**Background**

We supply floor-care machines to a large appliance maker, which sells them under its own name and reopens the price every year. It wants a self-driving floor cleaner that vacuums and wet-mops in one run, then looks after itself at a dock. Homes with hard floors, rugs, pets and low furniture need it. We mould plastics and assemble by hand.

**Goals**

- Travel at 0.25 m/s or more, and clean for 30 minutes at full power.
- Map the rooms, pass under furniture 110 mm high, and turn on the spot between legs 420 mm apart.
- Sweep into the point of a square corner at the right front. The mopped strip must end no more than 5 mm inside the machine's right flank.
- Cross 10 mm door sills, and carry wet cloths clear of 5 mm carpet pile.
- Hold 0.1 kg or 0.2 litres of dust, and 60 ml of usable water.
- Sense a touch anywhere round the front half, or on the highest point. Stop all drives when lifted.
- Let the owner empty dust, change cloths and clear wound hair without tools.

**Constraints**

- 200,000 a year; a middle-priced product in which every part's cost counts.
- No more than 5.5 kg, with 14.4 V on board.
- The dock exists. It gives 24 V at two contacts, 64 mm either side of the centre line and 63.5 mm above the floor. It fills water 30 mm left of the centre line, 65 mm up. It draws dust from below through an opening 19 mm long and 29 mm wide, centred 131 mm ahead of the machine's rearmost point. Its tray drains.
- Hair, grit, water and detergent reach the underside.
- Household safety to IEC 60335-2-2.
- Our toolroom builds straight slides, but no collapsing or unscrewing cores. Line workers can't adjust or shim parts.

**Design reasoning**

**What the rooms ask of the machine**

I plan for 4.8 kg. The hardest push is a wheel climbing a 10 mm sill. With a 35 mm tyre radius the lever is √(35² − 25²) = 24.5 mm. Half the weight, 23.5 N, then needs 0.58 N m at one wheel.

The bought units are rated at 60 W for the fan, 20 W for the roller, 20 W for both wheels, 18 W for pads and side brush, and 10 W for pump, scanner, camera and processor. That makes 128 W. Eight 18650 cells give 14.4 V × 5.2 Ah = 75 Wh, or 35 minutes.

**A round body that reaches past itself**

A square front would fill corners by itself. But a body 360 mm wide with its front 180 mm ahead of the axle sweeps a circle of 2 × √(180² + 180²) = 509 mm. To turn within 420 mm it would shrink to 297 mm wide. I choose a round body of 360 mm, with the wheels on its centre line. With everything drawn in, its pads and rear foot sweep 372 mm.

A round body misses edges, so two arms swing out on the right. A brush that stayed inside would stand 103 mm from the corner, and its bristles reach at most 82 mm. Swung out by 45°, its hub is 64 mm from the corner. Two fixed pads would stop 48 mm short of the flank. The right pad therefore swings on a 68 mm arm. The left pad stays fixed, which saves a drive; the robot follows walls on its right.

From front to rear lie the caster, battery, main roller, dust bin and fan. The pads fill the rear corners.

**One gear family for six drives**

Each wheel, each pad and the side brush has a three-stage spur train. The roller has two stages. They share acetal gears on greased 3 mm steel pins, so one middle gear is made six times per robot.

- **Wheels:** 54/12 × 52/13 × 43/13 = 59.5 to 1. At 82 rpm the 70 mm tyre runs at 0.30 m/s. The drive is rated at 0.35 N m with a 1 N m peak, against the 0.58 N m of the sill. A steel axle runs in two sintered bushes.
- **Pads:** about 4 N on the floor, at an assumed friction of 0.7 and a mean radius of 46 mm, takes 0.13 N m. The drive gives 0.2 N m. The last gear runs in two sealed ball bearings.
- **Arms:** dragging a pad sideways takes 4 × 0.7 × 0.068 = 0.19 N m. A 0.09 N m gear motor through a 4 to 1 sector gives 0.36 N m before losses, so I rate the arm at 0.3 N m. Its clutch slips at 0.52 N m, so a struck arm yields.

**Wheels that can fall away**

Rigid wheels are cheaper, but they can't tell that the robot has been lifted, and they can lose grip when a sill carries the body. Each gearcase therefore swings about its motor, and the wheel drops 30 mm. A switch sees the last 3 mm of that drop.

A 20 N spring on a 24.5 mm lever gives 20 × 24.5 / 57.5 = 8.5 N at the tyre. While the wheel carries more than this and its arm's own weight, the body rests on its stops and the pads keep their force. What the caster, pads and roller head leave for it must be added up before release.

**Lifting wet pads in 110 mm**

Raising a whole mop drive would take its motor from 71 to 81 mm, through the top frame at 78 mm. Instead a square stainless spindle slides through the last gear, and a small stepper with a lead screw raises it by 10 mm. At work the stepper goes 2.5 mm past first touch. The pad then lies on a spring of 0.2 N/mm × 14.3 mm = 2.9 N and follows the floor. The pads stop turning while they are lifted.

A tail roller 4 mm above the floor limits how far the body can rock back on to the lifted pads. Shut in behind the rear cover, it would take eight screws to free it of hair. Its stubs therefore sit in slit jaws, which each give way by 0.4 mm and let it snap out from below.

**A roller head that finds the floor**

A roller fixed in the chassis would be simpler, but its bite would change with every rock of the body. The 40 × 168 mm roller, its housing, gearcase and motor therefore slide on four posts, 2 mm down and 4 mm up, and rest on skids by their own weight. The blades dip 0.8 mm into the floor. At 1,300 rpm, 0.08 N m is 11 W from a 20 W motor. The gearcase beside the roller fills the space up to the wheel well, which settles the length of a centred roller.

Air rises through a throat into the bin, passes a pleated filter and a duct, and leaves the fan through the rear slats. Foam closes the joints between deck, bin, duct and fan, and a rubber lip wipes the moving one.

**Touch and sight**

The bumper covers the front half and slides on four posts against two 1.4 N springs. The laser scanner looks out under a cap that tops the robot at 100 mm. A knock slides the cap back 1.5 mm on to its own switch.

**Tools without clever cores**

At 200,000 a year the shells, gears and cases are injection moulded. Shells are PC-ABS. Wheel, mop and roller gearcases are glass-filled nylon, because they hold motors and bearings. The brush arm holds a motor too, but gets struck, so it is PC-ABS. The bin is clear PC.

With straight slides only, most catches are formed where cavity and core meet on faces leaning about 3°. Threads are cut by tapping screws. Slides notch the side brush's drive, and the soft brush strips off its core. Tongues, spigots and lead-ins locate the parts, so nothing is shimmed. Axles, caster stem and spindles are cold headed, seals are die cut, the chimney's flap is cut from an extruded strip, and the roller's core is sawn from tube.

**Bought units, wires and water**

Motors, fan, scanner, camera, pump, battery and sensors are bought. Leads meet the control boards in keyed plugs. Long leads run in three looms held by forks in the chassis, with loops near the swinging arms. Fan, side brush, mop board, pads and pump have their own fuses behind a 10 A main fuse.

A twin-tube pump feeds each pad equally through silicone hoses with clips. An overflow vents the tank and drains into the dock's tray.

**Building and opening it**

Gear drives, roller head and arms are built on the bench. Caster, brush arm and roller head enter the chassis from below. Wheels, mop drives, fan, tank, sensors and boards follow. The rear wall and bumper drop over their posts, and the top frame is screwed down. Battery, lower covers, brush, pads, bin and lids come last.

For service, seven screws open the bottom cover and free the battery. The bin lifts out from above. The roller guard unlatches by finger, the rollers of caster and tail snap out, and magnets hold the pads. A screw in the side brush would call for a screwdriver, so a soft bead 0.3 mm high snaps into notches in its drive instead.

**Check against the brief**

The model that follows still lacks the changes to the cap, the tail roller's housing, the roller's idle bearing and the openings in the underside that I call for below. They hold up the release.

- **Speed:** met, 0.30 m/s.
- **Running time:** met on ratings, 35 minutes; usable capacity to be tested.
- **Mapping:** scanner and camera fitted; to be tested.
- **Height and turning:** met, 100 mm and 372 mm, leaving out the soft bristles. The right pad and the brush arm must be drawn in first; fully out, they sweep 434 and 422 mm.
- **Corner:** met; the shorter tuft reaches 76 mm against 64 mm.
- **Mopped edge:** met, 4 mm inside the flank at the working angle and 1 mm at full swing. The left side has no such reach, and with the right pad out a strip 46 mm wide between the pads stays dry until another pass.
- **Sills:** missed at the tail as drawn, otherwise to be tested. Skids in front ramp from 12 to 5 mm above the floor, but the tail roller's housing ends square at 9.4 mm, where a 10 mm sill catches it. It needs a ramp ahead of it that also lifts the roller.
- **Carpet:** to be tested. Standing level, the pads lift 10 mm. When the body rocks back on to its tail roller, their rear edge keeps about 5.7 mm, which leaves little for sagging wet cloth or soft pile.
- **Dust:** to be tested. About 60 × 104 × 44 mm, less chimney and grips, is 0.23 litres, but only about half of it lies below the chimney's mouth, and from above that dust would fall back. A light rubber flap therefore covers the mouth; the air lifts it, and it drops shut when the fan stops. What it costs in suction, and whether it still lifts with dust on it, is to be tested. 0.1 kg adds only 1 N to the catches.
- **Water:** met. 2,090 mm² × 35 mm between outlet and overflow is 73 ml.
- **Touch:** to be tested at the bumper, missed in part at the cap. A flank knock that only turns the bumper moves its switch by about 0.5 mm, the weakest signal; if that doesn't trip it, the switches must move outward. The cap senses only knocks from ahead. It must float on springs, so that a push from either side or from above is sensed too; this may take a second switch. Springs, switches and travel have still to be worked out, with only 1.7 mm between the cap and the scanner's head.
- **Lifting:** wheel switches fitted; the stop is to be tested. There is no separate stop button.
- **Cleaning without tools:** met for bin, pads, main roller, caster, side brush and tail roller; missed for the wheels, which are pressed on. How hard the brush and the tail roller pull off is to be tested. For the wheels I know no cheap cure: will the buyer accept that they stay on?
- **Mass and supply:** 14.4 V met; the planned 4.8 kg is to be weighed.
- **Dock:** met. The contacts lie 64 mm out and 63.5 mm up, the filler 30 mm left and 65 mm up, and the 19 × 29 mm dust opening 185.3 − 54.5 = 131 mm from the rearmost point.
- **Hair, grit and wet:** the bearings of the pads and the roller's drive are sealed; the 623 at the roller's idle end isn't, and must become a 623-2RS. Covers close most of the underside, but openings into the body remain where the right pad swings, round the roller's gearcase and at the levers of the wheel arms. The first needs a shield that moves with the pad's arm, the others need rubber lips. Life to be tested.
- **Safety standard:** to be tested.
- **Cost:** not costed. About 120 screws make assembly labour the first thing to attack in the price talks.

design.py (build123d, millimetres) builds the pieces and their assembly, and ends with product, the parts list, where each made piece names the folder of its shop programs. Its other words: bodies: what moves as one, the first standing still; joins: how the copies of a body hold; joints: a tree, each at 0 in the pose drawn; stops: copies that meet at the end of a range; couples: gears, screws, belts and cables; followers: pushed along until they touch; rolls: how it runs on the floor; springs: their two ends; cables: drawn only; order: each copy with the way it comes from, and how far; show: about six seconds of the product at work; along: threaded on before the wire is fixed; bends: pressed aside as the other moves; limbs: a latch, tab or flap that bends as part of its piece; yearly: how many are made in a year; spec: the ratings, loads, sizes and flows of such a product; drives: what moves each axis; tools: tool points with their payload. Part 1 of 5:

FILE: design.py
"""Round robot vacuum and mop with a laser scanner, a swing-out side brush and two spinning, lifting pads."""

import math
from functools import cache

from build123d import *


# Body. x is forward, y is left. Shell pieces are built about the body's centre, on the floor.
BODY_R = 180
SKIRT = 26  # lower edge of the side walls, and the deck's underside
TOP = 84
HEIGHT = 100
SKIN = 2.4
SKIN_DRAFT = 0.6
SHUT_OFF = 3  # lean of the edges along which a mould's halves shut on each other
WALL = 3  # deck and top frame
CASE = 2  # wall of the modules
DECK = SKIRT + WALL
RIM_TOP = 31  # of the chassis
INNER_R = 177.1  # inside the side walls, at their flange
CORE_R = 176.8  # chassis and top frame
WALL_END = 3.2  # half the gap between bumper and rear wall
TONGUE_END, TONGUE_Z = 11, RIM_TOP + 0.6  # front end and lower edge of the rear wall's tongues
BUMP, SWAY = 2.5, 1.6  # bumper travel: back at the nose, inward at its ends
FLANGE_R, FLANGE_Z = 170, 74
FLANGE_TOP = FLANGE_Z + SKIN
FRAME_Z, RIB_Z = 78, 75.5  # underside of the top frame and of its ribs
FRAME_TOP = FRAME_Z + WALL
LID_R, LID_Z, SEAM_X, SEAM = 171, 81.2, 45, 0.6
LIP_SHIFT, LIP_R = 7, 178.3  # the rear wall's foot, an arc about a point behind the centre
TIP_X, TIP = -128, 3.5  # pressed behind this line, the rear lid tips by this angle and its front edge rises 10 mm

# Scanner well and cap
WELL_X, WELL_LENGTH, WELL_WIDTH = 48, 82, 52
CAP_LENGTH, CAP_WIDTH = 72, 46
SCANNER_X, SCANNER_D = 41, 31
CAP_POSTS = [(17, 0), (61, -18), (61, 18)]
CAP_PEG_D, CAP_PEG_PLAY = 3.2, 0.3  # the glue fills the play
GUARD_SCREWS = [(13, 0), (74, -12), (74, 12)]
CAP_TRAVEL, CAP_SPRING_X, CAP_SWITCH = 1.5, 64, (13.5, -13)  # a knock on the cap slides the guard back against a spring, on to a switch
SCANNER_SCREWS = [(SCANNER_X + x, y) for x in (-14, 14) for y in (-23.5, 23.5)]

# Windows in the side walls: bearing from the nose, width, lower and upper edge
NOSE_WIDTH, NOSE_Z = 72, 30
SLIM_ANGLE, SLIM_WIDTH, SLIM_Z = 41, 52, (58.5, 70.5)
FLANK_ANGLE, FLANK_WIDTH, FLANK_Z = -72.7, 31, (35, 71)
BEZEL_Z, BEZEL_DEPTH = 51, 6.5  # sill and depth of the wall sensor's recess
GRILLE_ANGLE, GRILLE_WIDTH, GRILLE_Z, GRILLE_PITCH, GRILLE_SLOT, GRILLE_SLOTS = -99, 24, 51.5, 3.6, 1.8, 6
PANEL_WIDTH, PANEL_Z = 154, (35, 72.5)
CONTACT_ANGLE, CONTACT_SIZE, CONTACT_Z, CONTACT_R, CONTACT_T = 21, (22, 13), 63.5, 178.3, 0.4
NOTCH_ANGLES, NOTCH_Z = (-54.5, -25.4), 37

# Posts that carry side walls and top frame
BUMPER_POSTS = [(158, -40), (158, 40), (14, -164), (14, 164)]
REAR_POSTS = [(-62, -152), (-62, 152), (-155, -46), (-155, 46)]
POST_D, SPIGOT_D = 10, 6
SPIGOT_TOP = FLANGE_TOP + 0.3
FRAME_SEAT = 78.6
BULKHEAD_X = 154.5  # front face of the wall between the nose posts
BUMPER_SPRING_Y, BUMPER_SPRING_X = 27, 167
BUMPER_SWITCH = (163, 54)  # face of the switch
BUMPER_RIB_X = 166.5
LID_MAGNETS = [(20, -140), (20, 140), (-122, -95), (-122, 95)]
LID_HOOKS = [(52, -75, 180), (52, 75, 180), (146, -20, 0), (146, 20, 0)]  # place and way of the barb
KEY_X, KEY_PITCH = 127.5, 30
KEY_SCREWS = [(KEY_X, -27), (KEY_X, 27)]
KEY_BOARD_Z = 76
MAIN_SWITCH = (0, 24)
BIN_WELL_Z = 48
FRAME_RIBS = [((x, side * y0), (x, side * y1)) for side in (-1, 1) for x, y0, y1 in ((-30, 61, 160), (0, 44, 152), (32, 30, 128), (66, 20, 150), (92, 0, 138), (112, 0, 118))]
FRAME_RIBS += [((x0, side * y), (x1, side * y)) for side in (-1, 1) for y, x0, x1 in ((45, -15, 140), (95, -60, 132), (124, -85, 108))]

# Screws and pins
PILOT, CLEAR = 2.3, 3.2  # ST2.9
SMALL_PILOT, SMALL_CLEAR = 1.75, 2.4  # ST2.2
PIN_D, PIN_PRESS, PIN_TIGHT, PIN_RUN = 3, 2.97, 2.95, 3.2  # tight: where nothing else keeps a pin in
LEAD_IN = 0.4

# Gears: module and teeth. Pinions are shifted out and wheels in by the same amount
SHIFT, BACKLASH = 0.3, 0.12
PINION, FIRST_WHEEL = (0.5, 12), (0.5, 54)
FIRST_PINION, SECOND_WHEEL = (0.6, 13), (0.6, 52)
SECOND_PINION, FINAL_WHEEL, BRUSH_WHEEL = (0.8, 13), (0.8, 43), (0.8, 33)
ROLLER_PINION = (0.6, 18)
SWING_PINION, SECTOR = (0.8, 15), (0.8, 60)


def centres(a, b):
    return a[0] * (a[1] + b[1]) / 2


def polar(r, angle, about=(0, 0)):
    return (about[0] + r * math.cos(math.radians(angle)), about[1] + r * math.sin(math.radians(angle)))


def both(*points):
    """Each point and its mirror image on the other side."""
    return [(x, side * y) for x, y in points for side in (-1, 1)]


# Three-stage gearcases have the motor at their origin and the train along +x; z runs from the far wall to the motor
FIRST_AT = centres(PINION, FIRST_WHEEL)
SECOND_AT = FIRST_AT + centres(FIRST_PINION, SECOND_WHEEL)
FINAL_AT = SECOND_AT + centres(SECOND_PINION, FINAL_WHEEL)
BRUSH_AT = SECOND_AT + centres(SECOND_PINION, BRUSH_WHEEL)
CASE_HEIGHT, LOW_SPLIT, HIGH_SPLIT = 20, 5, 15
FIRST_Z, SECOND_Z, FINAL_Z, PINION_Z, PIN_Z = 8.9, 2.6, 2.9, 13.3, 0.9
FINAL_FACE = 6
MOTOR_SCREWS = both((0, 8))
BRUSHED, BRUSHLESS = (27.7, 47, 10, 2.3), (24.4, 18, 6, 2)  # motors 395 and 2418: diameter, length, spigot, shaft
SWING_AT = centres(SWING_PINION, SECTOR)
SWING_EAR = 16.5

# Wheels
WHEEL_D, WHEEL_WIDTH, TRACK = 70, 20, 240
PIVOT_Z, DROP = 45, 33
PIVOT_X = math.sqrt(FINAL_AT**2 - (PIVOT_Z - WHEEL_D / 2) ** 2)
ARM_SLOPE = math.degrees(math.asin((PIVOT_Z - WHEEL_D / 2) / FINAL_AT))
WHEEL_CASE_Y = TRACK / 2 + WHEEL_WIDTH / 2 + 0.8 + CASE_HEIGHT  # outer face of the gearcase
SLEEVE_D, STUB_D, AXLE_D, HUB_D = 32.4, 8, 6, 62
WHEEL_WELL = (-38, 75.2, 108.4, 153.4)  # inside: x from, to; y from, to
WELL_WALL = 2.2
HOOD_Z, HOOD_SCREWS = 64, [(-44, 140), (27, 159.5), (80, 103)]
WHEEL_CASE_SCREWS = both((-7.5, 8.5), (44.5, 17.6))
HORN, HORN_LEAN, HORN_WIDTH, HORN_Y = 25, 12, 8, WHEEL_CASE_Y - LOW_SPLIT / 2  # the spring's lever
HORN_X, HORN_Z = polar(HORN, 90 - HORN_LEAN, (PIVOT_X, PIVOT_Z))
SPRING_POST_X = -20
SWITCH_HEIGHT, SWITCH_PEGS, SWITCH_OUT = 5.8, both((-4.5, 3.25)), 3.5  # a switch looks along +x from its face
PEG_D = 2.09  # pressed into a switch's 2 mm holes
DROP_SWITCH = (49.3, 137.8, HOOD_Z + 0.3)  # pressed by a paddle on the lever, in the last 3 mm of the drop
PADDLE_LENGTH, FENCE_Y = 10, 142.5

# Caster
CASTER_X, CASTER_TRAIL, CASTER_D, CASTER_WIDTH = 135, 8, 24, 16
CUP_D, CUP_Z, STEM_D, STEM_TOP = 48, 32, 4, 45

# Main roller. Its head slides on four posts and lies on the floor by its own weight
ROLLER_X, ROLLER_D, ROLLER_LENGTH = 10, 40, 168
ROLLER_Z, VANE_DIP = ROLLER_D / 2, 0.8  # the blades bend on the floor
HEAD_FALL, HEAD_RISE = 2, 4
HEAD_POSTS, HEAD_POST_D, HEAD_POST_Z = both((44, 83), (-20, 48)), 6, 15
TUBE_D, TUBE_WALL = 22, 2
TUNNEL_R, TUNNEL_Y, TUNNEL_Z = 21.5, 87, 8
ROOF_R, ROOF_END = 24.2, 36  # inside the chassis's roof over the head
GUARD_GAP, GUARD_MOUTH, GUARD_LIP, GUARD_REAR = 2.5, 18.5, 1.8, 24.6  # the nose's height above the floor; the rest lie behind the roller's axis
GUARD_LUG_Y, GUARD_LATCH_Y, GUARD_HOLD_Z = 40, 72, 10
ROLLER_CASE_Y, ROLLER_CASE_HEIGHT = TUNNEL_Y + CASE, 16
ROLLER_SECOND_AT = centres(ROLLER_PINION, SECOND_WHEEL)
ROLLER_AT = ROLLER_SECOND_AT + centres(SECOND_PINION, BRUSH_WHEEL)
ROLLER_CASE_SCREWS, ROLLER_SPLIT = both((-9, 14), (13, 17)), 11
ROLLER_CASE_EAR, ROLLER_CASE_EAR_Z, ROLLER_BOSS_D = 22, 34, 18
BEARING_Y = -TUNNEL_Y - 1.5
THROAT = (-37.5, -21.5, -30, 30, 3.5)  # where the air goes up into the bin: sides and corner radius
HEX_AF, SQUARE_AF, JOURNAL_D = 7, 7, 10
SNAP_R, SNAP_Z = 3.6, -7  # notches in the corners of the side brush's hexagon: inner radius, and level in the gear
BEARING_SEAT, BEARING_HUB, BEARING_LIP = 14.94, 10.02, 13.4  # for a 6700 bearing

# Side brush. The arm points to the right when it is out
BRUSH_PIVOT, BRUSH_SWING, ARM_Z = (138, -78), 45, 16
ARM_JOURNAL_D, ARM_JOURNAL_TOP = 29, 49.3
RECESS_Z, COLLAR_TOP = 37, 43
ARM_SCREWS = [*both((-9, 9.5)), (68.9, 8)]
BRUSH_HUB_D, BRUSH_Z, STALK_ANGLES, STALK, TUFT_TURNS, TUFT, TUFT_DIP = 26, 7.5, (-105, -18), 24, (-36, -54), 60, 12
BRUSH_SWING_MOTOR, BRUSH_SWING_Z = polar(SWING_AT, 180, BRUSH_PIVOT), 51

# Mops. The arm's angle is that of the line from its pivot to the pad
PAD_D, PAD_T, BACKING_D, BACKING_T, DISC_D = 131, 5, 122, 2, 109
DISC_Z = PAD_T + BACKING_T
DISC_WINDOWS, WINDOW_R, DISC_TURN = 12, (32.5, 38.5), 12
MOP_PIVOT, MOP_ARM, MOP_ANGLE = (-36.5, -90), 68, 197.5
MOP_IN, MOP_OUT = 160, 200
LIFT, PRESS = 10, 2.5  # above the floor; down past first touch, which leaves each pad on its spring
MOP_Z = DECK + 0.8  # underside of the mop gearcases
MOP_TAIL = FINAL_AT - MOP_ARM  # the pivot, in the gearcase
MOP_STUD = 24.5
MOP_SCREWS = both((MOP_TAIL - 4.3, 5.5), (44.5, 17.6))
SECTOR_ANGLE = 15
MOP_SWING_MOTOR, MOP_SWING_Z = polar(SWING_AT, SECTOR_ANGLE, MOP_PIVOT), 55.5
SPINDLE_AF, SPINDLE_Z, SPINDLE_SHOULDER = 5.5, 10, 43
YOKE_EYE, YOKE_SLEEVE, NUT_LENGTH = (56, 61), (52.6, 64), 3  # lower and upper ends
GUIDE_AT, GUIDE_D = (FINAL_AT - 8.5, 8), 6.3  # the yoke's greased guide post, between spindle and lift screw, in the gearcase
LIFT_AT, LIFT_EAR, LIFT_FACE = FINAL_AT - 20, 11, 31.6  # the lift stepper, in the gearcase
NOZZLES = both((-130, 89))

# Bin, fan, water, battery, sensors and boards
BIN_X, BIN_HALF, BIN_Z, BIN_RIM, BIN_TOP = (-97, -17), (44, 61), 32.5, 77.5, 79  # the top is the lid's underside
BIN_CATCHES, CATCH_Z, CATCH_WIDTH = [Pos(BIN_X[1], 0), Pos(BIN_X[0], 0) * Rot(0, 0, 180)], 68, 12  # each looks outward along +x
SEAL_LAND = 30.4  # top of the lands that carry the seals under the bin
DETENT_Z, DETENT_WIDTH = 68, 12
FILTER_X, FILTER_WIDTH, FILTER_HEIGHT = (-90, -80), 78, 40
OUTLET, OUTLET_Z = 64, (35.5, 43)
PORT, PORT_WAY = (-62, -48, -11, 11), (-64, -45, -14.5, 14.5)  # where the dock draws the dust out: in the bin, and in deck and cover
FAN_X, FAN_D, FAN_Z, FAN_INLET = -137, 64, 46.5, 28
FAN_EARS = [polar(37, a, (FAN_X, 0)) for a in (60, 135, -60, -135)]
DUCT_TOP, DUCT_SCREWS = 45, both((-128, 41))
TANK_SCREWS, TANK_TOP, TANK_END = [(-45.5, 116), (-114, 122)], 73, -120
TANK_BARBS, TANK_BORE = [(99.5, 35), (99.5, 66)], 1.5  # outlet and inlet: y, z
OVERFLOW, OVERFLOW_D, OVERFLOW_Z = (-90, 112), 6, 70  # also vents the tank
SEAT = 35  # top of the bosses that small units stand on
PUMP_AT, PUMP_EAR, PUMP_ANGLE = (-137, 63), 16.5, 90
PUMP_BARBS, PUMP_BARB_Z = [(17, -7), (17, 7), (-17, -7)], 28.5  # tips of the left outlet, the inlet and the right outlet
LEVEL_STRIP, BIN_MAGNET = (36, 10, 2.4), (-44, 57)
VALVE_Y, VALVE_Z = 30, 65
REAR_BEACON_ANGLE = 14
BAY, BAY_Z = (42, 84, -70, 70), 55
COVER_Z, COVER_FLOOR, COVER_X = 12, 14.8, 41
COVER_SCREWS = [*both((72, 86), (96, 24)), (95, 112), (130, 70), (116, -42)]
COVER_SEAT = 18.5
SKID_Y, SKID = 29, [(159, COVER_Z), (132, 5), (122, 5), (100, 9.5), (COVER_X + 1, 9.5), (COVER_X + 1, COVER_Z)]  # lifts the caster and the roller over a sill
REAR_COVER_X, REAR_COVER_R, REAR_COVER_Z = -42, 168, 23.7
REAR_COVER_SCREWS = both((-50, 61), (-48, 150), (-128.5, 79), (-156, 18))
TAIL_X, TAIL_Z, TAIL_D, TAIL_WIDTH, TAIL_STUB_D = -156, 12, 16, 12, 4  # a roller just off the floor keeps the lifted pads off the carpet when the body rocks back
CLIFFS, CLIFF_EAR = [(145, 44, SEAT, 180), (145, -44, SEAT, 0), (-16, 164, 46, 90), (-16, -164, 46, 90)], 14  # place and turn
CARPET, CARPET_EAR = (108, 50), 12
CAMERA_SCREWS, CAMERA_Z = both((164, 27)), 41
SPEAKER_R, SPEAKER_EAR, SPEAKER_Z = 172, -17, 52
MAIN_BOARD, MAIN_BOARD_Z, BOARD_T = (66, 142, -58, 80), 60.5, 1.6
MAIN_BOARD_SCREWS = [(71, -53), (71, 62), (120, -52), (120, 75)]
SINK, SINK_Z, SINK_BASE, SINK_TOP = (88.5, 128.5, -46, 70), 43, 3.5, 57.5
PROCESSOR_Z, PROCESSOR_SOCKETS, PROCESSOR_SCREWS = 38, (-12, 12), [(x, y) for x in (93, 124) for y in (-37, 34)]
SHIELD, SHIELD_Z = (91.5, 121.5, -31, 28), 42.3
MOP_BOARD, MOP_BOARD_Z = (-13, 37, -60, 12), 54.5
MOP_BOARD_SCREWS = [(ROLLER_X, -55), (ROLLER_X, 7)]


# Outlines


def outline(*points):
    """A polygon."""
    face = Face(Wire.make_polygon([(x, y, 0) for x, y in points]))
    return face if face.normal_at().Z > 0 else -face


def hull(*circles, grow=0):
    """The outline that a band takes round circles (x, y, r)."""
    circles = [(x, y, r + grow) for x, y, r in circles]
    touched = [max(circles, key=lambda c: c[0] * math.cos(a) + c[1] * math.sin(a) + c[2]) for a in (math.radians(k + 0.4) for k in range(360))]
    circles = [c for c, before in zip(touched, touched[-1:] + touched) if c != before]
    ways = [math.degrees(math.atan2(b[1] - a[1], b[0] - a[0]) - math.acos((a[2] - b[2]) / math.dist(a[:2], b[:2]))) for a, b in zip(circles, circles[1:] + circles[:1])]
    edges = []
    for k, (x, y, r) in enumerate(circles):
        turn, after = (ways[k] - ways[k - 1]) % 360, circles[(k + 1) % len(circles)]
        edges.append(Edge.make_three_point_arc(*(polar(r, ways[k] - turn * part, (x, y)) for part in (1, 0.5, 0))))
        edges.append(Edge.make_line(polar(r, ways[k], (x, y)), polar(after[2], ways[k], after[:2])))
    face = Face(Wire(edges))
    return face if face.normal_at().Z > 0 else -face


def rect(x0, x1, y0, y1, r=0, grow=0):
    """A rectangle from its sides, with corner radius r."""
    (x0, x1), (y0, y1) = sorted((x0, x1)), sorted((y0, y1))
    if r:
        return hull((x0 + r, y0 + r, r), (x1 - r, y0 + r, r), (x1 - r, y1 - r, r), (x0 + r, y1 - r, r), grow=grow)
    return outline((x0 - grow, y0 - grow), (x1 + grow, y0 - grow), (x1 + grow, y1 + grow), (x0 - grow, y1 + grow))


def circle(d, at=(0, 0)):
    return Pos(*at) * Face(Wire.make_circle(d / 2))


def circles(d, places):
    return [circle(d, at) for at in places]


def slot(a, b, width):
    return hull((*a, width / 2), (*b, width / 2))


def bar(a, b, width):
    """A rib's plan from a to b."""
    way = math.degrees(math.atan2(b[1] - a[1], b[0] - a[0]))
    return Pos(*a) * Rot(0, 0, way) * rect(0, math.dist(a, b), -width / 2, width / 2)


def sector(r0, r1, a0, a1, about=(0, 0), round_ends=False):
    """Part of a ring, anticlockwise from a0 to a1."""
    edges = [Edge.make_three_point_arc(*(polar(r, a, about) for a in (a0, (a0 + a1) / 2, a1))) for r in (r0, r1)]
    for a, out in ((a0, -90), (a1, 90)):
        inner, outer, tip = polar(r0, a, about), polar(r1, a, about), polar((r1 - r0) / 2, a + out, polar((r0 + r1) / 2, a, about))
        edges.append(Edge.make_three_point_arc(inner, tip, outer) if round_ends else Edge.make_line(inner, outer))
    face = Face(Wire(edges))
    return face if face.normal_at().Z > 0 else -face


def hexagon(across_flats):
    return outline(*(polar(across_flats / math.sqrt(3), 60 * k) for k in range(6)))


def square(across_flats, r):
    return rect(-across_flats / 2, across_flats / 2, -across_flats / 2, across_flats / 2, r)


def teeth(gear, shift, first=0, last=None):
    """Involute teeth of 20 degrees, the first along +x; first and last limit them to a sector, closed through the centre."""
    module, count = gear
    pitch, pressure = module * count / 2, math.radians(20)
    base, tip, root = pitch * math.cos(pressure), pitch + module * (1 + shift), pitch - module * (1.25 - shift)
    thickness = module * (math.pi / 2 + 2 * shift * math.tan(pressure) - BACKLASH * 0.75)

    def half(r):
        roll = math.acos(min(base / r, 1))
        return math.degrees(thickness / 2 / pitch + math.tan(pressure) - pressure - math.tan(roll) + roll)

    start = max(base, root)
    flank = [(r, half(r)) for r in (start, (start + tip) / 2, tip)]
    edges, numbers = [], range(first, count if last is None else last + 1)
    for k in numbers:
        a, b = 360 * k / count, 360 * (k + 1) / count
        edges += [Edge.make_three_point_arc(*(polar(r, a + side * h) for r, h in flank)) for side in (-1, 1)]
        edges.append(Edge.make_line(polar(tip, a - half(tip)), polar(tip, a + half(tip))))
        if last is None or k < last:
            ends = polar(start, a + half(start)), polar(start, b - half(start))
            edges.append(Edge.make_three_point_arc(ends[0], polar(min(root, start - 0.04), (a + b) / 2), ends[1]))
    if last is not None:
        edges += [Edge.make_line((0, 0), polar(start, 360 * k / count + side * half(start))) for k, side in ((first, -1), (last, 1))]
    face = Face(Wire(edges))
    return face if face.normal_at().Z > 0 else -face


# Features. Those that return nothing work on the part that is being built


def drafted(plans, z0, z1, draft=0.6, on=Plane.XY):
    """Solids from plans at level z0 to level z1 of a plane, narrowing on the way by the draft."""
    solids = []
    for face in (face for plan in (plans if isinstance(plans, list) else [plans]) for face in plan.faces()):
        solid = Solid.extrude(Pos(0, 0, z0) * face, (0, 0, z1 - z0))
        if draft:
            sides = [f for f in solid.faces() if abs(f.normal_at().Z) < 0.5]
            solid = solid.draft(sides, Plane((0, 0, z0), z_dir=(0, 0, z1 - z0)), draft)
        solids.append(solid if on is Plane.XY else solid.transform_shape(on.reverse_transform))
    return solids


def boss(plans, z0, z1, draft=0.6, on=Plane.XY):
    add(drafted(plans, z0, z1, draft, on))


def pocket(plans, z0, z1, draft=0.6, on=Plane.XY):
    add(drafted(plans, z0, z1, draft, on), mode=Mode.SUBTRACT)


def edges_at(shape, z):
    return [edge for edge in shape.edges() if all(abs((edge @ t).Z - z) < 1e-4 for t in (0, 0.5, 1))]


def domed(plans, z0, z1, r, draft=0.6):
    """Drafted solids whose edges at z1 are rounded: the outside of a shell, or the room in it."""
    return [solid.fillet(r, edges_at(solid, z1)) for solid in drafted(plans, z0, z1, draft)]


def rooted(solids, z, r):
    """Walls and posts with a fillet round their feet at level z."""
    found = []
    for solid in solids:
        box = solid.bounding_box()
        way = math.copysign(1, z - box.center().Z)
        floor = drafted(rect(box.min.X, box.max.X, box.min.Y, box.max.Y, 0, 3 * r), z, z + way, 0)[0]
        joined = (solid + floor).solid()
        feet = [edge for edge in edges_at(joined, z) if edge.distance_to(solid) < 1e-4]
        found.append(joined.fillet(r, feet) - floor)
    return found


def holes(d, places, z0, z1, draft=0, on=Plane.XY):
    pocket(circles(d, places), z0, z1, draft, on)


def pilots(d, places, z0, z1, on=Plane.XY):
    """Holes for tapping screws, from their mouths at z0."""
    holes(d + 0.05, places, z0, z1, 0.55, on)


def turned(profile, at=(0, 0)):
    """A solid of revolution about an upright axis; profile: (r, z)."""
    return Solid.revolve(Face(Wire.make_polygon([(at[0] + r, at[1], z) for r, z in profile])), 360, Axis((*at, 0), (0, 0, 1)))


def seats(d, places, z0, z1, draft=0):
    """Holes for pins, shafts, bushes and bearings, with a lead-in at their mouths at z0."""
    lead = z0 + math.copysign(LEAD_IN, z1 - z0)
    end = d / 2 - abs(z1 - lead) * math.tan(math.radians(draft))
    add([turned([(0, z0), (d / 2 + LEAD_IN, z0), (d / 2, lead), (end, z1), (0, z1)], at) for at in places], mode=Mode.SUBTRACT)


def journal(d, z0, z1):
    """A stub on the z axis, with a lead-in at its end at z1."""
    add(turned([(0, z0), (d / 2, z0), (d / 2, z1 - math.copysign(LEAD_IN, z1 - z0)), (d / 2 - LEAD_IN, z1), (0, z1)]))


def radial(angle):
    """A plane that looks outward at that bearing: across it runs the wall, up is z, its levels are radii."""
    return Plane((0, 0, 0), x_dir=polar(1, angle + 90), z_dir=polar(1, angle))


FRONT = radial(0)  # sketch (y, z), levels along x
SIDE = Plane.XZ  # sketch (x, z), levels toward the right


def window(width, heights, r=1.5, grow=0):
    return rect(-width / 2, width / 2, *heights, r, grow)


def skin(inset=0, z0=SKIRT, z1=TOP):
    """All that lies inside the side walls' outer face, less an inset."""
    r0, r1 = (BODY_R - inset - (z - SKIRT) * math.tan(math.radians(SKIN_DRAFT)) for z in (z0, z1))
    return turned([(0, z0), (r0, z0), (r1, z1), (0, z1)])


# Covers


def side_wall_profile():
    lean = math.tan(math.radians(SKIN_DRAFT))
    top_r = BODY_R - (TOP - SKIRT) * lean
    return [(BODY_R - SKIN, SKIRT), (BODY_R, SKIRT), (top_r + 0.8 * lean, TOP - 0.8), (top_r - 0.8, TOP), (INNER_R + 0.1, TOP), (INNER_R, FLANGE_TOP), (FLANGE_R, FLANGE_TOP), (FLANGE_R, FLANGE_Z), (INNER_R, FLANGE_Z)]


def side_wall():
    """The ring that bumper and rear wall are cut from. The fillets at its flange are small, so that the outside doesn't sink"""
    wall = turned(side_wall_profile())
    return wall.fillet(SKIN / 4, [edge for edge in wall.edges().filter_by(GeomType.CIRCLE) if math.isclose(edge.radius, INNER_R)])


def lug(at, shift=0, r=7):
    """A lug from the flange inward round a post."""
    way = math.degrees(math.atan2(at[1], at[0]))
    return hull((at[0] + shift, at[1], r), (*polar(FLANGE_R + 1.5, way - 3), 3.5), (*polar(FLANGE_R + 1.5, way + 3), 3.5))


def flank_window(grow=0, z0=FLANK_Z[0], r=2.5):
    """The wall sensor's window, seen from the right."""
    x, half = polar(BODY_R, FLANK_ANGLE)[0], FLANK_WIDTH / 2 * math.sin(math.radians(-FLANK_ANGLE))
    return rect(x - half, x + half, z0, FLANK_Z[1], r, grow)


def slim_recess(grow=0):
    """The seat of a slim window, at the nose. Its ends are bevelled so that a slide draws forward."""
    half, r = SLIM_WIDTH / 2 + grow, BODY_R - SKIN
    plan = outline((r - 4, 4 - half), (r + 4, -4 - half), (r + 4, half + 4), (r - 4, half - 4))
    return drafted(plan, SLIM_Z[0] - grow, SLIM_Z[1] + grow, 0)[0] - skin(SKIN / 2 + min(grow, 0) / 2)


def slim_apertures():
    y = polar(BODY_R, SLIM_ANGLE)[1]
    return [rect(side * (y - 13), side * (y + 11), SLIM_Z[0] + 2.5, SLIM_Z[1] - 2.5, 1.5) for side in (-1, 1)]


def brush_notch():
    half = BODY_R * math.sin(math.radians((NOTCH_ANGLES[1] - NOTCH_ANGLES[0]) / 2))
    return hull((-half + 3, SKIRT - 8, 4), (half - 3, SKIRT - 8, 4), (half - 5.5, NOTCH_Z - 5, 5), (-half + 6.5, NOTCH_Z - 6, 6))


def wall_end(x):
    """All that lies beyond a side wall's end."""
    return drafted(rect(x, math.copysign(200, -x), -200, 200), SKIRT - 1, TOP + 1, -SKIN_DRAFT)[0]


def nose_gap():
    return drafted(rect(BUMPER_SPRING_X, 220, -NOSE_WIDTH / 2, NOSE_WIDTH / 2) - circle(2 * INNER_R - 0.6), NOSE_Z, TOP + 1, -SKIN_DRAFT)[0]


def parting_y(z):
    """Where the parting line crosses the bumper's end faces, from their outer edge at the foot to their inner edge under the flange."""
    return INNER_R - 0.1 + (FLANGE_Z - SKIN / 4 - z) * math.tan(math.radians(SHUT_OFF))


def end_facet(side):
    """Inside the parting line, the bumper's end face is drafted downward."""
    foot, top = ((WALL_END + (z - SKIRT + 1) * math.tan(math.radians(SKIN_DRAFT)), side * parting_y(z), z) for z in (SKIRT, FLANGE_Z - SKIN / 4))
    inner = (foot[0] + 1.4, side * (BODY_R - SKIN - 0.5), SKIRT)
    return Solid.extrude(Face(Wire.make_polygon([foot, inner, top])), (-3, 0, 0))


@cache
def make_bumper():
    with BuildPart() as bumper:
        add(side_wall())
        add(nose_gap(), mode=Mode.SUBTRACT)
        pocket(flank_window(), 160, 185, 0, SIDE)
        add([Rot(0, 0, side * SLIM_ANGLE) * slim_recess() for side in (-1, 1)], mode=Mode.SUBTRACT)
        pocket(slim_apertures(), 110, 160, 0, FRONT)
        pocket(brush_notch(), 165, 185, 0, radial(sum(NOTCH_ANGLES) / 2))
        # Lugs slide on the posts, and those at the flanks also sideways, so that a knock there turns the bumper about its nose; tongues carry the springs
        boss([*(lug(at, BUMP / 2) for at in BUMPER_POSTS[:2]), *(lug(at, SWAY, 8.4) for at in BUMPER_POSTS[2:])], FLANGE_Z, FLANGE_TOP, 0)
        boss([rect(BUMPER_SPRING_X, BUMPER_SPRING_X + 5, y - 4, y + 4) for y in (-BUMPER_SPRING_Y, BUMPER_SPRING_Y)], FLANGE_Z, FLANGE_TOP, 0)
        boss([rect(BULKHEAD_X - 4, BUMPER_SPRING_X + 1, y - 1.5, y + 1.5, 0.5) for y in (-BUMPER_SPRING_Y, BUMPER_SPRING_Y)], FLANGE_Z, FLANGE_TOP, 0)
        pocket([slot((x + 0.15, y), (x + BUMP - 0.15, y), SPIGOT_D + 0.3) for x, y in BUMPER_POSTS[:2]], FLANGE_Z, FLANGE_TOP, 0)
        pocket([rect(x, x + 2 * SWAY, y - SWAY, y + SWAY, 0.2, SPIGOT_D / 2) for x, y in BUMPER_POSTS[2:]], FLANGE_Z, FLANGE_TOP, 0)
        # Ribs that press the switches
        boss([rect(BUMPER_RIB_X - 0.45, BUMPER_RIB_X + 3.2, y - 1.4, y + 1.4) for y in (-BUMPER_SWITCH[1], BUMPER_SWITCH[1])], FLANGE_TOP, RIM_TOP + 0.6)
        add(wall_end(WALL_END), mode=Mode.SUBTRACT)
        add([end_facet(side) for side in (-1, 1)], mode=Mode.SUBTRACT)
    return bumper.part


def grille():
    x = polar(BODY_R, GRILLE_ANGLE)[0]
    return [rect(x - GRILLE_WIDTH / 2, x + GRILLE_WIDTH / 2, z - GRILLE_SLOT / 2, z + GRILLE_SLOT / 2, 0.6) for z in (GRILLE_Z + k * GRILLE_PITCH for k in range(GRILLE_SLOTS))]


def foot_room(grow=0):
    """The hollow of the rear wall's foot."""
    r = LIP_R - SKIN + grow
    return turned([(0, SKIRT), (r, SKIRT), (r - 0.1, SKIRT + 1.8 + grow / 2), (r - 8.6, SKIRT + 8 + grow / 2), (0, SKIRT + 8 + grow / 2)], (-LIP_SHIFT, 0))


def tongue_room(z0):
    """What lies behind the outer face of the rear wall's tongues."""
    side = outline((-5.5, SKIRT), (TONGUE_END, SKIRT), (TONGUE_END - (TOP - SKIRT) * math.tan(math.radians(SHUT_OFF)), TOP), (-5, TOP))
    return skin(SKIN + SWAY + 0.4, z0, FLANGE_Z - 0.5) & drafted(side, -200, 200, 0, SIDE)[0]


@cache
def make_rear_wall():
    with BuildPart() as wall:
        add(side_wall())
        # The lower fillet stops at the rear panel
        inside = turned([(0, SKIRT), (BODY_R - SKIN, SKIRT), (INNER_R, FLANGE_Z), (0, FLANGE_Z)])
        add(inside & drafted(rect(-200, 0, -PANEL_WIDTH / 2 - 3.5, PANEL_WIDTH / 2 + 3.5), PANEL_Z[1] - 1, TOP, 0)[0], mode=Mode.SUBTRACT)
        # The foot flares out to guard the pads
        foot = turned([(0, SKIRT), (LIP_R, SKIRT), (LIP_R - 0.05, SKIRT + 2), (LIP_R - 1, SKIRT + 3.6), (LIP_R - 8.5, SKIRT + 9), (0, SKIRT + 9)], (-LIP_SHIFT, 0))
        add(foot - skin(1))
        add(foot_room(), mode=Mode.SUBTRACT)
        # Tongues reach behind the bumper's ends
        add((skin(SKIN - 0.3) - skin(SKIN + SWAY + 1.9)) & drafted(rect(-6.8, 20, -200, 200), FLANGE_Z + 1, TONGUE_Z)[0])
        add(wall_end(-WALL_END), mode=Mode.SUBTRACT)
        add(tongue_room(TONGUE_Z) - skin(SKIN + SWAY + 1.9))
        pocket([outline((-6.5, side * (BODY_R + 0.5)), (-2.5, side * (BODY_R + 0.5)), (-2.5, side * (BODY_R - 2))) for side in (-1, 1)], SKIRT, TOP, -SKIN_DRAFT)
        pocket(grille(), 168, 185, 0, SIDE)
        pocket(window(PANEL_WIDTH, PANEL_Z), 150, 190, 0, radial(180))
        boss([lug(at) for at in REAR_POSTS], FLANGE_Z, FLANGE_TOP, 0)
        boss(circles(POST_D, REAR_POSTS), FLANGE_TOP, SPIGOT_TOP, 0)  # the top frame bears on these pads and clamps the lugs on their posts
        holes(SPIGOT_D + 0.4, REAR_POSTS, FLANGE_Z, SPIGOT_TOP)  # ISO 273 fine
    return wall.part


def well_plan(grow=0):
    half = (WELL_LENGTH - WELL_WIDTH) / 2
    return slot((WELL_X - half, 0), (WELL_X + half, 0), WELL_WIDTH + 2 * grow)


def nose_block(grow=0):
    return sector(LID_R - 1.6 - grow, LID_R + 2, -11.6 - grow / 3, 11.6 + grow / 3)


def lid_plate(x0, x1):
    add(turned([(0, LID_Z), (LID_R, LID_Z), (LID_R, TOP - 0.5), (LID_R - 0.5, TOP), (0, TOP)]))
    pocket(rect(x0, x1, -200, 200), LID_Z, TOP, 0)
    pocket(well_plan(0.2), LID_Z, TOP, 0)


@cache
def make_rear_lid():
    with BuildPart() as lid:
        lid_plate(SEAM_X - SEAM / 2, 200)
        # Bearing ribs, which end where the lid tips, and magnet cups that also locate it
        end = math.degrees(math.acos(TIP_X / (LID_R - 1.7)))
        boss([sector(LID_R - 3, LID_R - 1.7, *arc) for arc in ((78, end), (-end, -78))], LID_Z, FRAME_TOP, 0)
        boss(circles(8.6, LID_MAGNETS), LID_Z, LID_Z - 2, 0)
        holes(6.1, LID_MAGNETS, LID_Z - 2, LID_Z)
    return lid.part


def hook_places():
    return [Pos(x, y) * Rot(0, 0, way) for x, y, way in LID_HOOKS]


@cache
def make_front_lid():
    with BuildPart() as lid:
        lid_plate(-200, SEAM_X + SEAM / 2)
        pocket(nose_block(0.3), LID_Z, TOP, 0)
        boss([*(sector(LID_R - 4.5, LID_R - 3.2, *arc) for arc in ((-72, -11), (11, 72))), *(rect(49, 50.3, side * 30, side * 68) for side in (-1, 1))], LID_Z, FRAME_TOP, 0)
        hook = outline((-1.3, LID_Z), (0, LID_Z), (0, FLANGE_Z + 0.05), (0.6, FLANGE_Z - 0.55), (0.6, FLANGE_Z - 0.9), (-0.4, FLANGE_Z - 3), (-1.1, FLANGE_Z - 3))
        with Locations(*hook_places()):  # snap hooks with ramps both ways
            boss(hook, -4, 4, 0, SIDE)
    return lid.part


def core_plan(grow=0):
    """Chassis and top frame stand back from the bumper by its travel."""
    return (circle(2 * (CORE_R + grow)) & rect(-200, grow - WALL_END, -200, 200)) + circle(2 * (CORE_R - SWAY + grow), (SWAY - BUMP, 0))


def bin_plan(grow=0):
    (x0, x1), (rear, front), r = BIN_X, BIN_HALF, 6
    return hull((x0 + r, r - rear, r), (x1 - r, r - front, r), (x1 - r, front - r, r), (x0 + r, rear - r, r), grow=grow)


def detent_places():
    """On the bin's slanted sides; each looks outward along +x."""
    (x0, x1), (rear, front), r = BIN_X, BIN_HALF, 6
    slant = math.degrees(math.atan2(front - rear, x1 - x0 - 2 * r))
    return [Pos(x1 - r, side * (front - r)) * Rot(0, 0, side * (90 + slant)) * Pos(r, side * 21) for side in (1, -1)]


CATCH_ROOM, DETENT_ROOM = (5.8, CATCH_WIDTH / 2 + 3, CATCH_Z - 2, CATCH_Z - 8), (3.3, DETENT_WIDTH / 2 + 1, DETENT_Z - 0.1, DETENT_Z - 5.5)


def well_notch(reach, half, bridge, floor):
    """The room for a catch or detent in the bin's well. Under its bridge it is a window, with leaning sides."""
    shrink = (FRAME_TOP - bridge) * math.tan(math.radians(0.6))
    return drafted(rect(-1, reach, -half, half), FRAME_TOP, bridge) + drafted(rect(-1, reach, -half, half, 0, -shrink), bridge, floor, SHUT_OFF)


def tip_room(depth):
    """What lies behind the rear lid's fulcrum, above a depth under its slope."""
    slope = [(x, FRAME_TOP - depth - (TIP_X - x) * math.tan(math.radians(TIP))) for x in (TIP_X, -BODY_R)]
    return drafted(outline(*slope, (-BODY_R, TOP), (TIP_X, TOP)), -BODY_R, BODY_R, 0, SIDE)[0]


def switch_seat(pad, root):
    """A pad between two levels with the pegs of a switch on it."""
    boss(rect(-6, -3, -5, 5), root, pad, 0)
    boss(circles(PEG_D, SWITCH_PEGS), pad, pad + math.copysign(3, pad - root), 0)


SUNK_POSTS, SUNK_Z = REAR_POSTS[2:], 79.1  # countersunk screws leave the lid room to tip
GUARD_STUD_Z, CAP_SWITCH_Z, CAP_SPRING_Z = FRAME_Z - 1.7, FRAME_Z - 0.3, FRAME_TOP - 2.8
CAP_TAB_X = CAP_SPRING_X + BUMPER_SPRING_X - BULKHEAD_X


@cache
def make_top_frame():
    posts = BUMPER_POSTS + REAR_POSTS
    with BuildPart() as frame:
        boss(core_plan(), FRAME_Z, TOP)
        pocket(circle(2 * LID_R + 0.7), TOP, FRAME_TOP)
        boss(nose_block(), FRAME_TOP, TOP, 0)
        # All that follows lies under the lids
        boss([bar(*ends, 1.5) for ends in FRAME_RIBS], FRAME_Z, RIB_Z, 0)
        # Headroom over the roller's motor, the main board's plugs and the lift screws
        pocket(rect(ROLLER_X - 19, ROLLER_X + 19, ROOF_END, WHEEL_WELL[2]), RIB_Z, FRAME_Z, 0)
        pocket(rect(MAIN_BOARD[0] + 2, MAIN_BOARD[1] + 8, MAIN_BOARD[2] - 14, MAIN_BOARD[3] + 4, 4), RIB_Z, FRAME_Z + 1)
        lifts = [Pos(MOP_PIVOT[0], -MOP_PIVOT[1]) * Rot(0, 0, -MOP_IN) * rect(MOP_ARM - 27, MOP_ARM - 3, -7, 7, 4), sector(MOP_ARM - 27, MOP_ARM - 3, MOP_IN - 9, MOP_OUT + 8, MOP_PIVOT)]
        pocket(lifts, FRAME_Z, FRAME_Z + 1.5, 0)
        # The bin's well, with room for its catches, bridges that its detents snap under, and ribs that lead it past the outlet seal
        add(rooted(drafted(bin_plan(0.6 + 2.2), FRAME_Z, BIN_WELL_Z), FRAME_Z, 1))
        with Locations(BIN_CATCHES):
            boss(rect(1, 7.4, -CATCH_WIDTH / 2 - 5, CATCH_WIDTH / 2 + 5), FRAME_Z, CATCH_Z - 2)
            add(well_notch(*CATCH_ROOM), mode=Mode.SUBTRACT)
        with Locations(detent_places()):
            boss(rect(1, 5.4, -DETENT_WIDTH / 2 - 3.4, DETENT_WIDTH / 2 + 3.4), FRAME_Z, DETENT_Z - 0.1)
            add(well_notch(*DETENT_ROOM), mode=Mode.SUBTRACT)
        pocket(bin_plan(0.6), FRAME_TOP, BIN_WELL_Z)
        ramp = outline((BIN_X[0] - 1, BIN_WELL_Z), (BIN_X[0] + 0.15, BIN_WELL_Z), (BIN_X[0] - 0.5, BIN_WELL_Z + 14), (BIN_X[0] - 1, BIN_WELL_Z + 14))
        for y in (-26, 26):
            boss(ramp, y - 1, y + 1, 0, SIDE)
        # The floor falls away under the rear lid's tail; a notch in the rim shows where to press
        add(tip_room(1.7) & drafted(circle(2 * LID_R + 5), FRAME_Z + 0.5, SPIGOT_TOP)[0])
        boss(sector(163, 176.4, 172, 188), FRAME_Z, SPIGOT_TOP, 0)
        add(tip_room(0) & drafted(circle(2 * LID_R + 0.7), TOP, FRAME_Z)[0], mode=Mode.SUBTRACT)
        pocket(sector(165, 178, 174, 186), TOP, FRAME_Z + 1)
        boss([*circles(10.5, posts), *(slot((x, y - 4), (x, y + 4), 7) for x, y in BUMPER_POSTS[2:])], FRAME_Z, SPIGOT_TOP, 0)
        holes(6.5, [at for at in posts if at not in SUNK_POSTS], FRAME_TOP, FRAME_SEAT)
        add([turned([(0, SUNK_Z - 2.75), (2.75, SUNK_Z), (2.75, FRAME_TOP), (0, FRAME_TOP)], at) for at in SUNK_POSTS], mode=Mode.SUBTRACT)
        holes(CLEAR, posts, SPIGOT_TOP, FRAME_SEAT)
        boss(circles(12, LID_MAGNETS), FRAME_Z + 1, LID_Z - 6, 0)
        holes(9, LID_MAGNETS, FRAME_TOP, LID_Z - 2.3)
        holes(6.1, LID_MAGNETS, LID_Z - 2.3, LID_Z - 4.3)
        with Locations(*hook_places()):
            boss(rect(-4.2, 2.1, -6.3, 6.3, 1), FRAME_Z + 1, FLANGE_Z + 0.05)
            pocket(rect(-2.3, 0.15, -4.4, 4.4), FRAME_TOP, FLANGE_Z)
        # Scanner seat
        boss(circles(5.5, SCANNER_SCREWS), FRAME_Z, FRAME_Z - 4.5)
        pilots(SMALL_PILOT, SCANNER_SCREWS, FRAME_Z - 4.5, FRAME_TOP)
        holes(SCANNER_D + 4, [(SCANNER_X, 0)], FRAME_Z, FRAME_TOP)
        # Slots for the guard's studs, a trough for its spring, and its switch
        boss([slot((x - CAP_TRAVEL, y), (x, y), 9) for x, y in GUARD_SCREWS], FRAME_Z + 1, GUARD_STUD_Z + 0.2, 0)
        pocket([slot((x - CAP_TRAVEL + 0.15, y), (x - 0.15, y), 5.3) for x, y in GUARD_SCREWS], FRAME_TOP, GUARD_STUD_Z, 0)
        boss(rect(CAP_SPRING_X - 1.8, CAP_TAB_X + 4.6, -4.6, 4.6, 1), FRAME_Z + 1, CAP_SPRING_Z - 4.3)
        pocket(rect(CAP_SPRING_X - 0.03, CAP_TAB_X + 2.8, -2.8, 2.8), FRAME_TOP, CAP_SPRING_Z - 2.7)
        with Locations(CAP_SWITCH):
            switch_seat(CAP_SWITCH_Z, FRAME_Z)
            pocket(rect(SWITCH_OUT - CAP_TRAVEL, SWITCH_OUT + 2, -2, 2, 0, 0.4), FRAME_Z, FRAME_TOP, 0)
        # Key board and main switch
        boss(circles(5.5, KEY_SCREWS), FRAME_Z + 1, KEY_BOARD_Z, 0)
        pilots(SMALL_PILOT, KEY_SCREWS, KEY_BOARD_Z, FRAME_TOP)
        holes(13, both((KEY_X, KEY_PITCH / 2)), FRAME_Z, FRAME_TOP)
        with Locations(MAIN_SWITCH):
            boss(rect(-11, 11, -14, 14, 3), FRAME_Z, FRAME_TOP - 7)
            pocket(rect(-8.8, 8.8, -11.8, 11.8, 1), FRAME_TOP, FRAME_TOP - 5)
            pocket(rect(-6.31, 6.31, -9.5, 9.5), FRAME_TOP - 5, FRAME_TOP - 7, 0)
    return frame.part


@cache
def make_scanner_guard():
    with BuildPart() as guard:
        boss(well_plan() & Pos(CAP_TRAVEL, 0) * well_plan(0.1), FRAME_TOP, TOP - 0.4, 0)
        holes(SCANNER_D + 4, [(SCANNER_X, 0)], FRAME_TOP, TOP)
        boss(circles(5, CAP_POSTS), TOP - 0.4, HEIGHT - 5, 3)
        fillet([edge for edge in guard.edges().filter_by(GeomType.CIRCLE).filter_by_position(Axis.Z, TOP - 0.5, TOP) if edge.radius < 3], 1)
        boss(circles(CAP_PEG_D, CAP_POSTS), HEIGHT - 5, HEIGHT - 2, 0)
        # Studs that slide in the frame, and tabs for the spring and the switch
        boss(circles(5, GUARD_SCREWS), FRAME_TOP, GUARD_STUD_Z)
        pilots(SMALL_PILOT, GUARD_SCREWS, GUARD_STUD_Z, TOP - 1.1)
        boss(rect(CAP_TAB_X - 0.03, CAP_TAB_X + 2.4, -2.4, 2.4), FRAME_TOP, CAP_SPRING_Z - 2.4)
        with Locations(CAP_SWITCH):
            boss(rect(SWITCH_OUT - 0.05, SWITCH_OUT + 2, -2, 2), FRAME_TOP, CAP_SWITCH_Z - 4.4)
    return guard.part


@cache
def make_scanner_cap():
    half = (CAP_LENGTH - CAP_WIDTH) / 2
    with BuildPart() as cap:
        boss(slot((WELL_X - half, 0), (WELL_X + half, 0), CAP_WIDTH), HEIGHT - 2.8, HEIGHT, 0)
        fillet(cap.edges().group_by(Axis.Z)[-1], 1.2)
        pocket(slot((WELL_X - half, 0), (WELL_X + half, 0), CAP_WIDTH - 3.6), HEIGHT - 2.8, HEIGHT - 1.8, 0)
        boss(circles(6.2, CAP_POSTS), HEIGHT - 1.8, HEIGHT - 5)
        holes(CAP_PEG_D + CAP_PEG_PLAY, CAP_POSTS, HEIGHT - 5, HEIGHT - 1.8)
    return cap.part


# Fittings of the side walls


def pane(plan, inner, outer=0, on=FRONT):
    """A window's plan, filled between two depths behind the wall's outer face."""
    return drafted(plan, 140, 190, 0, on)[0] & (skin(outer) - skin(inner))


@cache
def make_slim_window():
    with BuildPart() as part:
        add(slim_recess(-0.1) & skin())
    return part.part


@cache
def make_wall_bezel():
    with BuildPart() as bezel:
        add(pane(flank_window(-0.1), SKIN + 0.1, 0, SIDE))
        add(pane(flank_window(1.8), SKIN + 1.5, SKIN + 0.05, SIDE))  # flange behind the wall
        add(pane(flank_window(-2), SKIN + 2, SKIN - 0.2, SIDE), mode=Mode.SUBTRACT)
        # The sensor's recess
        add(drafted(flank_window(-0.4, BEZEL_Z - 0.5), 180, 150, 1, SIDE)[0] & (skin(1) - skin(BEZEL_DEPTH + 1.4)))
        recess = (drafted(flank_window(-2, BEZEL_Z - 0.5, 3.5), 180, 150, 1.5, SIDE)[0] - skin(BEZEL_DEPTH)).solid()
        add(recess.fillet(0.5, recess.faces().sort_by(Axis.Y)[-1].edges()), mode=Mode.SUBTRACT)
    return bezel.part


def nose_opening(grow=0):
    return window(NOSE_WIDTH - 16, (NOSE_Z + 8, TOP - 12), 3, grow)


@cache
def make_nose_frame():
    with BuildPart() as frame:
        add(pane(window(NOSE_WIDTH - 0.2, (NOSE_Z, TOP - 0.1), 0), SKIN - 0.2, -0.6))
        pocket(nose_opening(), 170, 185, 0, FRONT)
    return frame.part


@cache
def make_nose_lens():
    with BuildPart() as lens:
        add(pane(nose_opening(-0.1), SKIN - 0.1, 0.8))
        add(pane(nose_opening(1.5), SKIN + 1, SKIN - 0.15))
    return lens.part


def vent_slots():
    z0 = PANEL_Z[0] + 3
    return [rect(y0, y1, z0 + 3.6 * k, z0 + 3.6 * k + 1.8) for y0, y1, rows in ((-73, -50, 5), (-47, -24, 5), (-21, -1.5, 9), (1.5, 21, 9), (24, 47, 5), (50, 73, 5)) for k in range(rows)]

@cache
def make_rear_panel():
    wide, high = CONTACT_SIZE
    with BuildPart() as panel:
        add(pane(window(PANEL_WIDTH, PANEL_Z, grow=-0.1), SKIN + 0.1))
        add(pane(window(PANEL_WIDTH + 5, (PANEL_Z[0] - 1, PANEL_Z[1] + 1)), SKIN + 1.5, SKIN + 0.05))  # flange behind the wall
        add(pane(window(PANEL_WIDTH - 4, (PANEL_Z[0] + 1.5, PANEL_Z[1] - 1)), SKIN + 2, SKIN), mode=Mode.SUBTRACT)
        pocket(vent_slots(), 150, 190, 0, FRONT)
        for side in (-1, 1):  # seats of the charging contacts, with slots for their legs
            at = radial(side * CONTACT_ANGLE)
            pocket(window(wide + 0.6, (CONTACT_Z - high / 2 - 0.3, CONTACT_Z + high / 2 + 0.3), 0), CONTACT_R, 183, -25, at)
            y = side * polar(CONTACT_R, CONTACT_ANGLE)[1]
            pocket([rect(y - 6.5, y + 6.5, CONTACT_Z + up * (high / 2 - CONTACT_T - 0.15), CONTACT_Z + up * (high / 2 + 0.8)) for up in (-1, 1)], 155, 175, 0, FRONT)
        holes(7, [(-VALVE_Y, VALVE_Z)], 165, 185, 0, FRONT)  # refill valve
        holes(7, [(side * polar(BODY_R, REAR_BEACON_ANGLE)[1], CONTACT_Z) for side in (-1, 1)], 165, 185, 0, FRONT)  # the rear dock receivers look through these
    return panel.part


# Gears and gearcases


def wheel_teeth(gear):
    """A wheel with a gap toward -x, where its pinion stands."""
    return Rot(0, 0, 0 if gear[1] % 2 else 180 / gear[1]) * teeth(gear, -SHIFT)


def ring(inner, outer, at=(0, 0)):
    return circle(outer, at) - circle(inner, at)


def pinion(motor):
    with BuildPart() as gear:
        boss(teeth(PINION, SHIFT), 0, 4, 0)
        seats(motor[3] - 0.05, [(0, 0)], 4, 0)  # pressed on the knurled shaft
    return gear.part


@cache
def make_pinion():
    return pinion(BRUSHLESS)


@cache
def make_wheel_pinion():
    return pinion(BRUSHED)


@cache
def make_roller_pinion():
    with BuildPart() as gear:
        boss(teeth(ROLLER_PINION, SHIFT), 0, 4.6, 0)
        boss(circle(6), 4.6, 7.4, 0)
        seats(BRUSHED[3] - 0.05, [(0, 0)], 7.4, 0)  # pressed on the knurled shaft
    return gear.part


def flatted(d, across):
    return circle(d) & rect(-d, d, -across / 2, across / 2)


@cache
def make_swing_pinion():
    with BuildPart() as gear:
        boss(teeth(SWING_PINION, SHIFT), 0, 5, 0)
        pocket(flatted(4.95, 2.97), 0, 5, 0)
        pocket(flatted(4.95 + 2 * LEAD_IN, 2.97 + 2 * LEAD_IN), 5, 5 - LEAD_IN, 44)
    return gear.part


@cache
def make_first_gear():
    with BuildPart() as gear:
        boss(teeth(FIRST_PINION, SHIFT), 0, 4.8, 0)
        boss(wheel_teeth(FIRST_WHEEL), 4.8, 7.8, 0)
        boss(circle(6), 7.8, 8, 0)
        pocket(ring(8, 22), 7.8, 6.8, 0)
        seats(PIN_RUN, [(0, 0)], 0, 8)
    return gear.part


@cache
def make_second_gear():
    with BuildPart() as gear:
        boss(teeth(SECOND_PINION, SHIFT), 0, 6.6, 0)
        boss(wheel_teeth(SECOND_WHEEL), 6.6, 10.6, 0)
        pocket(ring(8, 25.6), 10.6, 8.8, 0)
        seats(PIN_RUN, [(0, 0)], 0, 10.6)
    return gear.part


def final_wheel(gear, hub):
    boss(wheel_teeth(gear), 0, FINAL_FACE, 0)
    pocket(ring(hub, gear[0] * (gear[1] - 9)), FINAL_FACE, 2.6, 1)


@cache
def make_wheel_gear():
    with BuildPart() as gear:
        final_wheel(FINAL_WHEEL, 11.6)
        boss(circle(11.6), FINAL_FACE, 10.5)
        holes(AXLE_D + 0.92, [(0, 0)], 3, 10.5)  # on the axle's knurl
        seats(AXLE_D + 1.3, [(0, 0)], 0, 3)
    return gear.part


@cache
def make_mop_gear():
    with BuildPart() as gear:
        final_wheel(FINAL_WHEEL, 11.6)
        boss(circle(11.6), FINAL_FACE, 11.9)
        boss(circle(11.6), 0, -0.3, 0)
        journal(BEARING_HUB, -0.3, -4.3)  # seats of two 6700 bearings
        journal(BEARING_HUB, 11.9, 15.9)
        for end in (-4.3, 15.9):
            pocket(square(SPINDLE_AF + 0.2, 0.3), 5.8, end, -0.55)  # greased
    return gear.part


@cache
def make_hex_gear():
    """Drives the side brush."""
    with BuildPart() as gear:
        final_wheel(BRUSH_WHEEL, 8)
        boss(circle(JOURNAL_D - 0.2), 0, -3.5)
        boss(hexagon(HEX_AF), -3.5, -10.5)
        seats(PIN_RUN, [(0, 0)], FINAL_FACE, FINAL_FACE - 4.2)  # its floor keeps the pin in
        holes(3.4, [(0, 0)], -10.5, 0, 0.6)
        add(turned([(SNAP_R, SNAP_Z), (SNAP_R + 0.6, SNAP_Z - 0.6), (SNAP_R + 0.6, SNAP_Z + 0.6)]), mode=Mode.SUBTRACT)  # the brush snaps in here
    return gear.part


@cache
def make_square_gear():
    """Drives the main roller."""
    with BuildPart() as gear:
        final_wheel(BRUSH_WHEEL, 8)
        boss(circle(11.6), 0, -0.3, 0)
        journal(BEARING_HUB, -0.3, -4.3)  # seat of a 6700 bearing
        boss(square(SQUARE_AF, 0.8), -4.3, -8.2, 0)
        boss(square(SQUARE_AF, 0.8), -8.2, -10.6, 8)  # leads in, and lets the roller tilt out
        seats(PIN_RUN, [(0, 0)], FINAL_FACE, FINAL_FACE - 4.2)
        holes(3.4, [(0, 0)], -10.6, 0, 0.6)
    return gear.part


def tub(plan, z_open, z_closed):
    """Half of a gearcase, open at one level and closed at the other."""
    boss(hull(*plan), z_open, z_closed)
    add(domed(hull(*plan, grow=-CASE), z_open, z_closed + math.copysign(CASE, z_open - z_closed), 0.4 * CASE), mode=Mode.SUBTRACT)


def tongue(plan, z, screws):
    """The pilot on a gearcase's lower half; it stops short of the screw posts."""
    add(drafted(hull(*plan, grow=-0.95), z, z + 1, 10)[0] - drafted([hull(*plan, grow=-CASE), *circles(8, screws)], z, z + 1, -2))


def rebate(plan, z):
    """The upper half's room for the pilot."""
    pocket(hull(*plan, grow=-0.88), z, z + 1.2, 2)


def screw_posts(places, z_open, z_closed, tapped):
    """Posts on both sides of a gearcase's seam: tapped from the seam, or with room for the shank."""
    boss(circles(5, places), z_closed + math.copysign(CASE, z_open - z_closed), z_open)
    if tapped:
        pilots(SMALL_PILOT, places, z_open, z_open + math.copysign(min(abs(z_closed - z_open) - 1.2, 9.5), z_closed - z_open))
    else:
        holes(SMALL_CLEAR, places, z_open, z_closed, -0.55)


def pin_seats():
    """The far wall's seats for the two gear pins."""
    boss(circle(6.4, (FIRST_AT, 0)), CASE, FIRST_Z - 0.2)
    boss(circle(6.4, (SECOND_AT, 0)), CASE, SECOND_Z - 0.2, 0)
    for x, top in ((FIRST_AT, FIRST_Z - 0.2), (SECOND_AT, SECOND_Z - 0.2)):
        seats(PIN_PRESS, [(x, 0)], top, PIN_Z)


def motor_seat(motor, top):
    seats(motor[2] + 0.2, [(0, 0)], top, top - CASE)
    holes(2.7, MOTOR_SCREWS, top - CASE, top)


def motor_cup(d, top):
    """The room round a motor; its fillet lies under the can's chamfer."""
    room = drafted(circle(d), CASE_HEIGHT, top, -0.55)[0]
    add(room.fillet(0.7, edges_at(room, CASE_HEIGHT)), mode=Mode.SUBTRACT)


def motor_wall(motor=BRUSHLESS):
    """The near wall's seats for the motor and the two gear pins, which are so held at both ends."""
    for x, mouth in ((FIRST_AT, FIRST_Z + 8.2), (SECOND_AT, SECOND_Z + 10.8)):
        boss(circle(6.4, (x, 0)), CASE_HEIGHT - CASE, mouth, 1)
        seats(PIN_D + 0.17, [(x, 0)], mouth, CASE_HEIGHT - 0.95, 0.6)
    motor_seat(motor, CASE_HEIGHT)


# Wheels

GEAR_ROOM = [(FIRST_AT, 0, 16.4), (SECOND_AT, 0, 18.6), (FINAL_AT, 0, 20.3), (44.5, -17.6, 3.2), (44.5, 17.6, 3.2)]
WHEEL_CASE_PLAN = [(0, 0, 16.6), *GEAR_ROOM]


@cache
def make_wheel_case():
    axle = [(FINAL_AT, 0)]
    with BuildPart() as case:
        tub(WHEEL_CASE_PLAN, LOW_SPLIT, CASE_HEIGHT)
        rebate(WHEEL_CASE_PLAN, LOW_SPLIT)
        screw_posts(WHEEL_CASE_SCREWS, LOW_SPLIT, CASE_HEIGHT, True)
        # The motor's sleeve is the inner pivot; two ribs keep it off the saddle
        boss(circle(SLEEVE_D), CASE_HEIGHT, 47.5, 0.55)
        boss([bar(polar(15, a), polar(17.6, a), 2) for a in (-25, 25)], CASE_HEIGHT - 0.5, WHEEL_CASE_Y - WHEEL_WELL[2] - 0.3, 0.55)
        motor_cup(28.2, 47.5)
        motor_wall(BRUSHED)
        boss(circles(12.4, axle), CASE_HEIGHT - CASE, 13.6)
        boss(circles(13, axle), CASE_HEIGHT, 23, 0)
        holes(AXLE_D + 0.6, axle, 19, 13.6, -0.55)
        seats(8.95, axle, 23, 19)
    return case.part
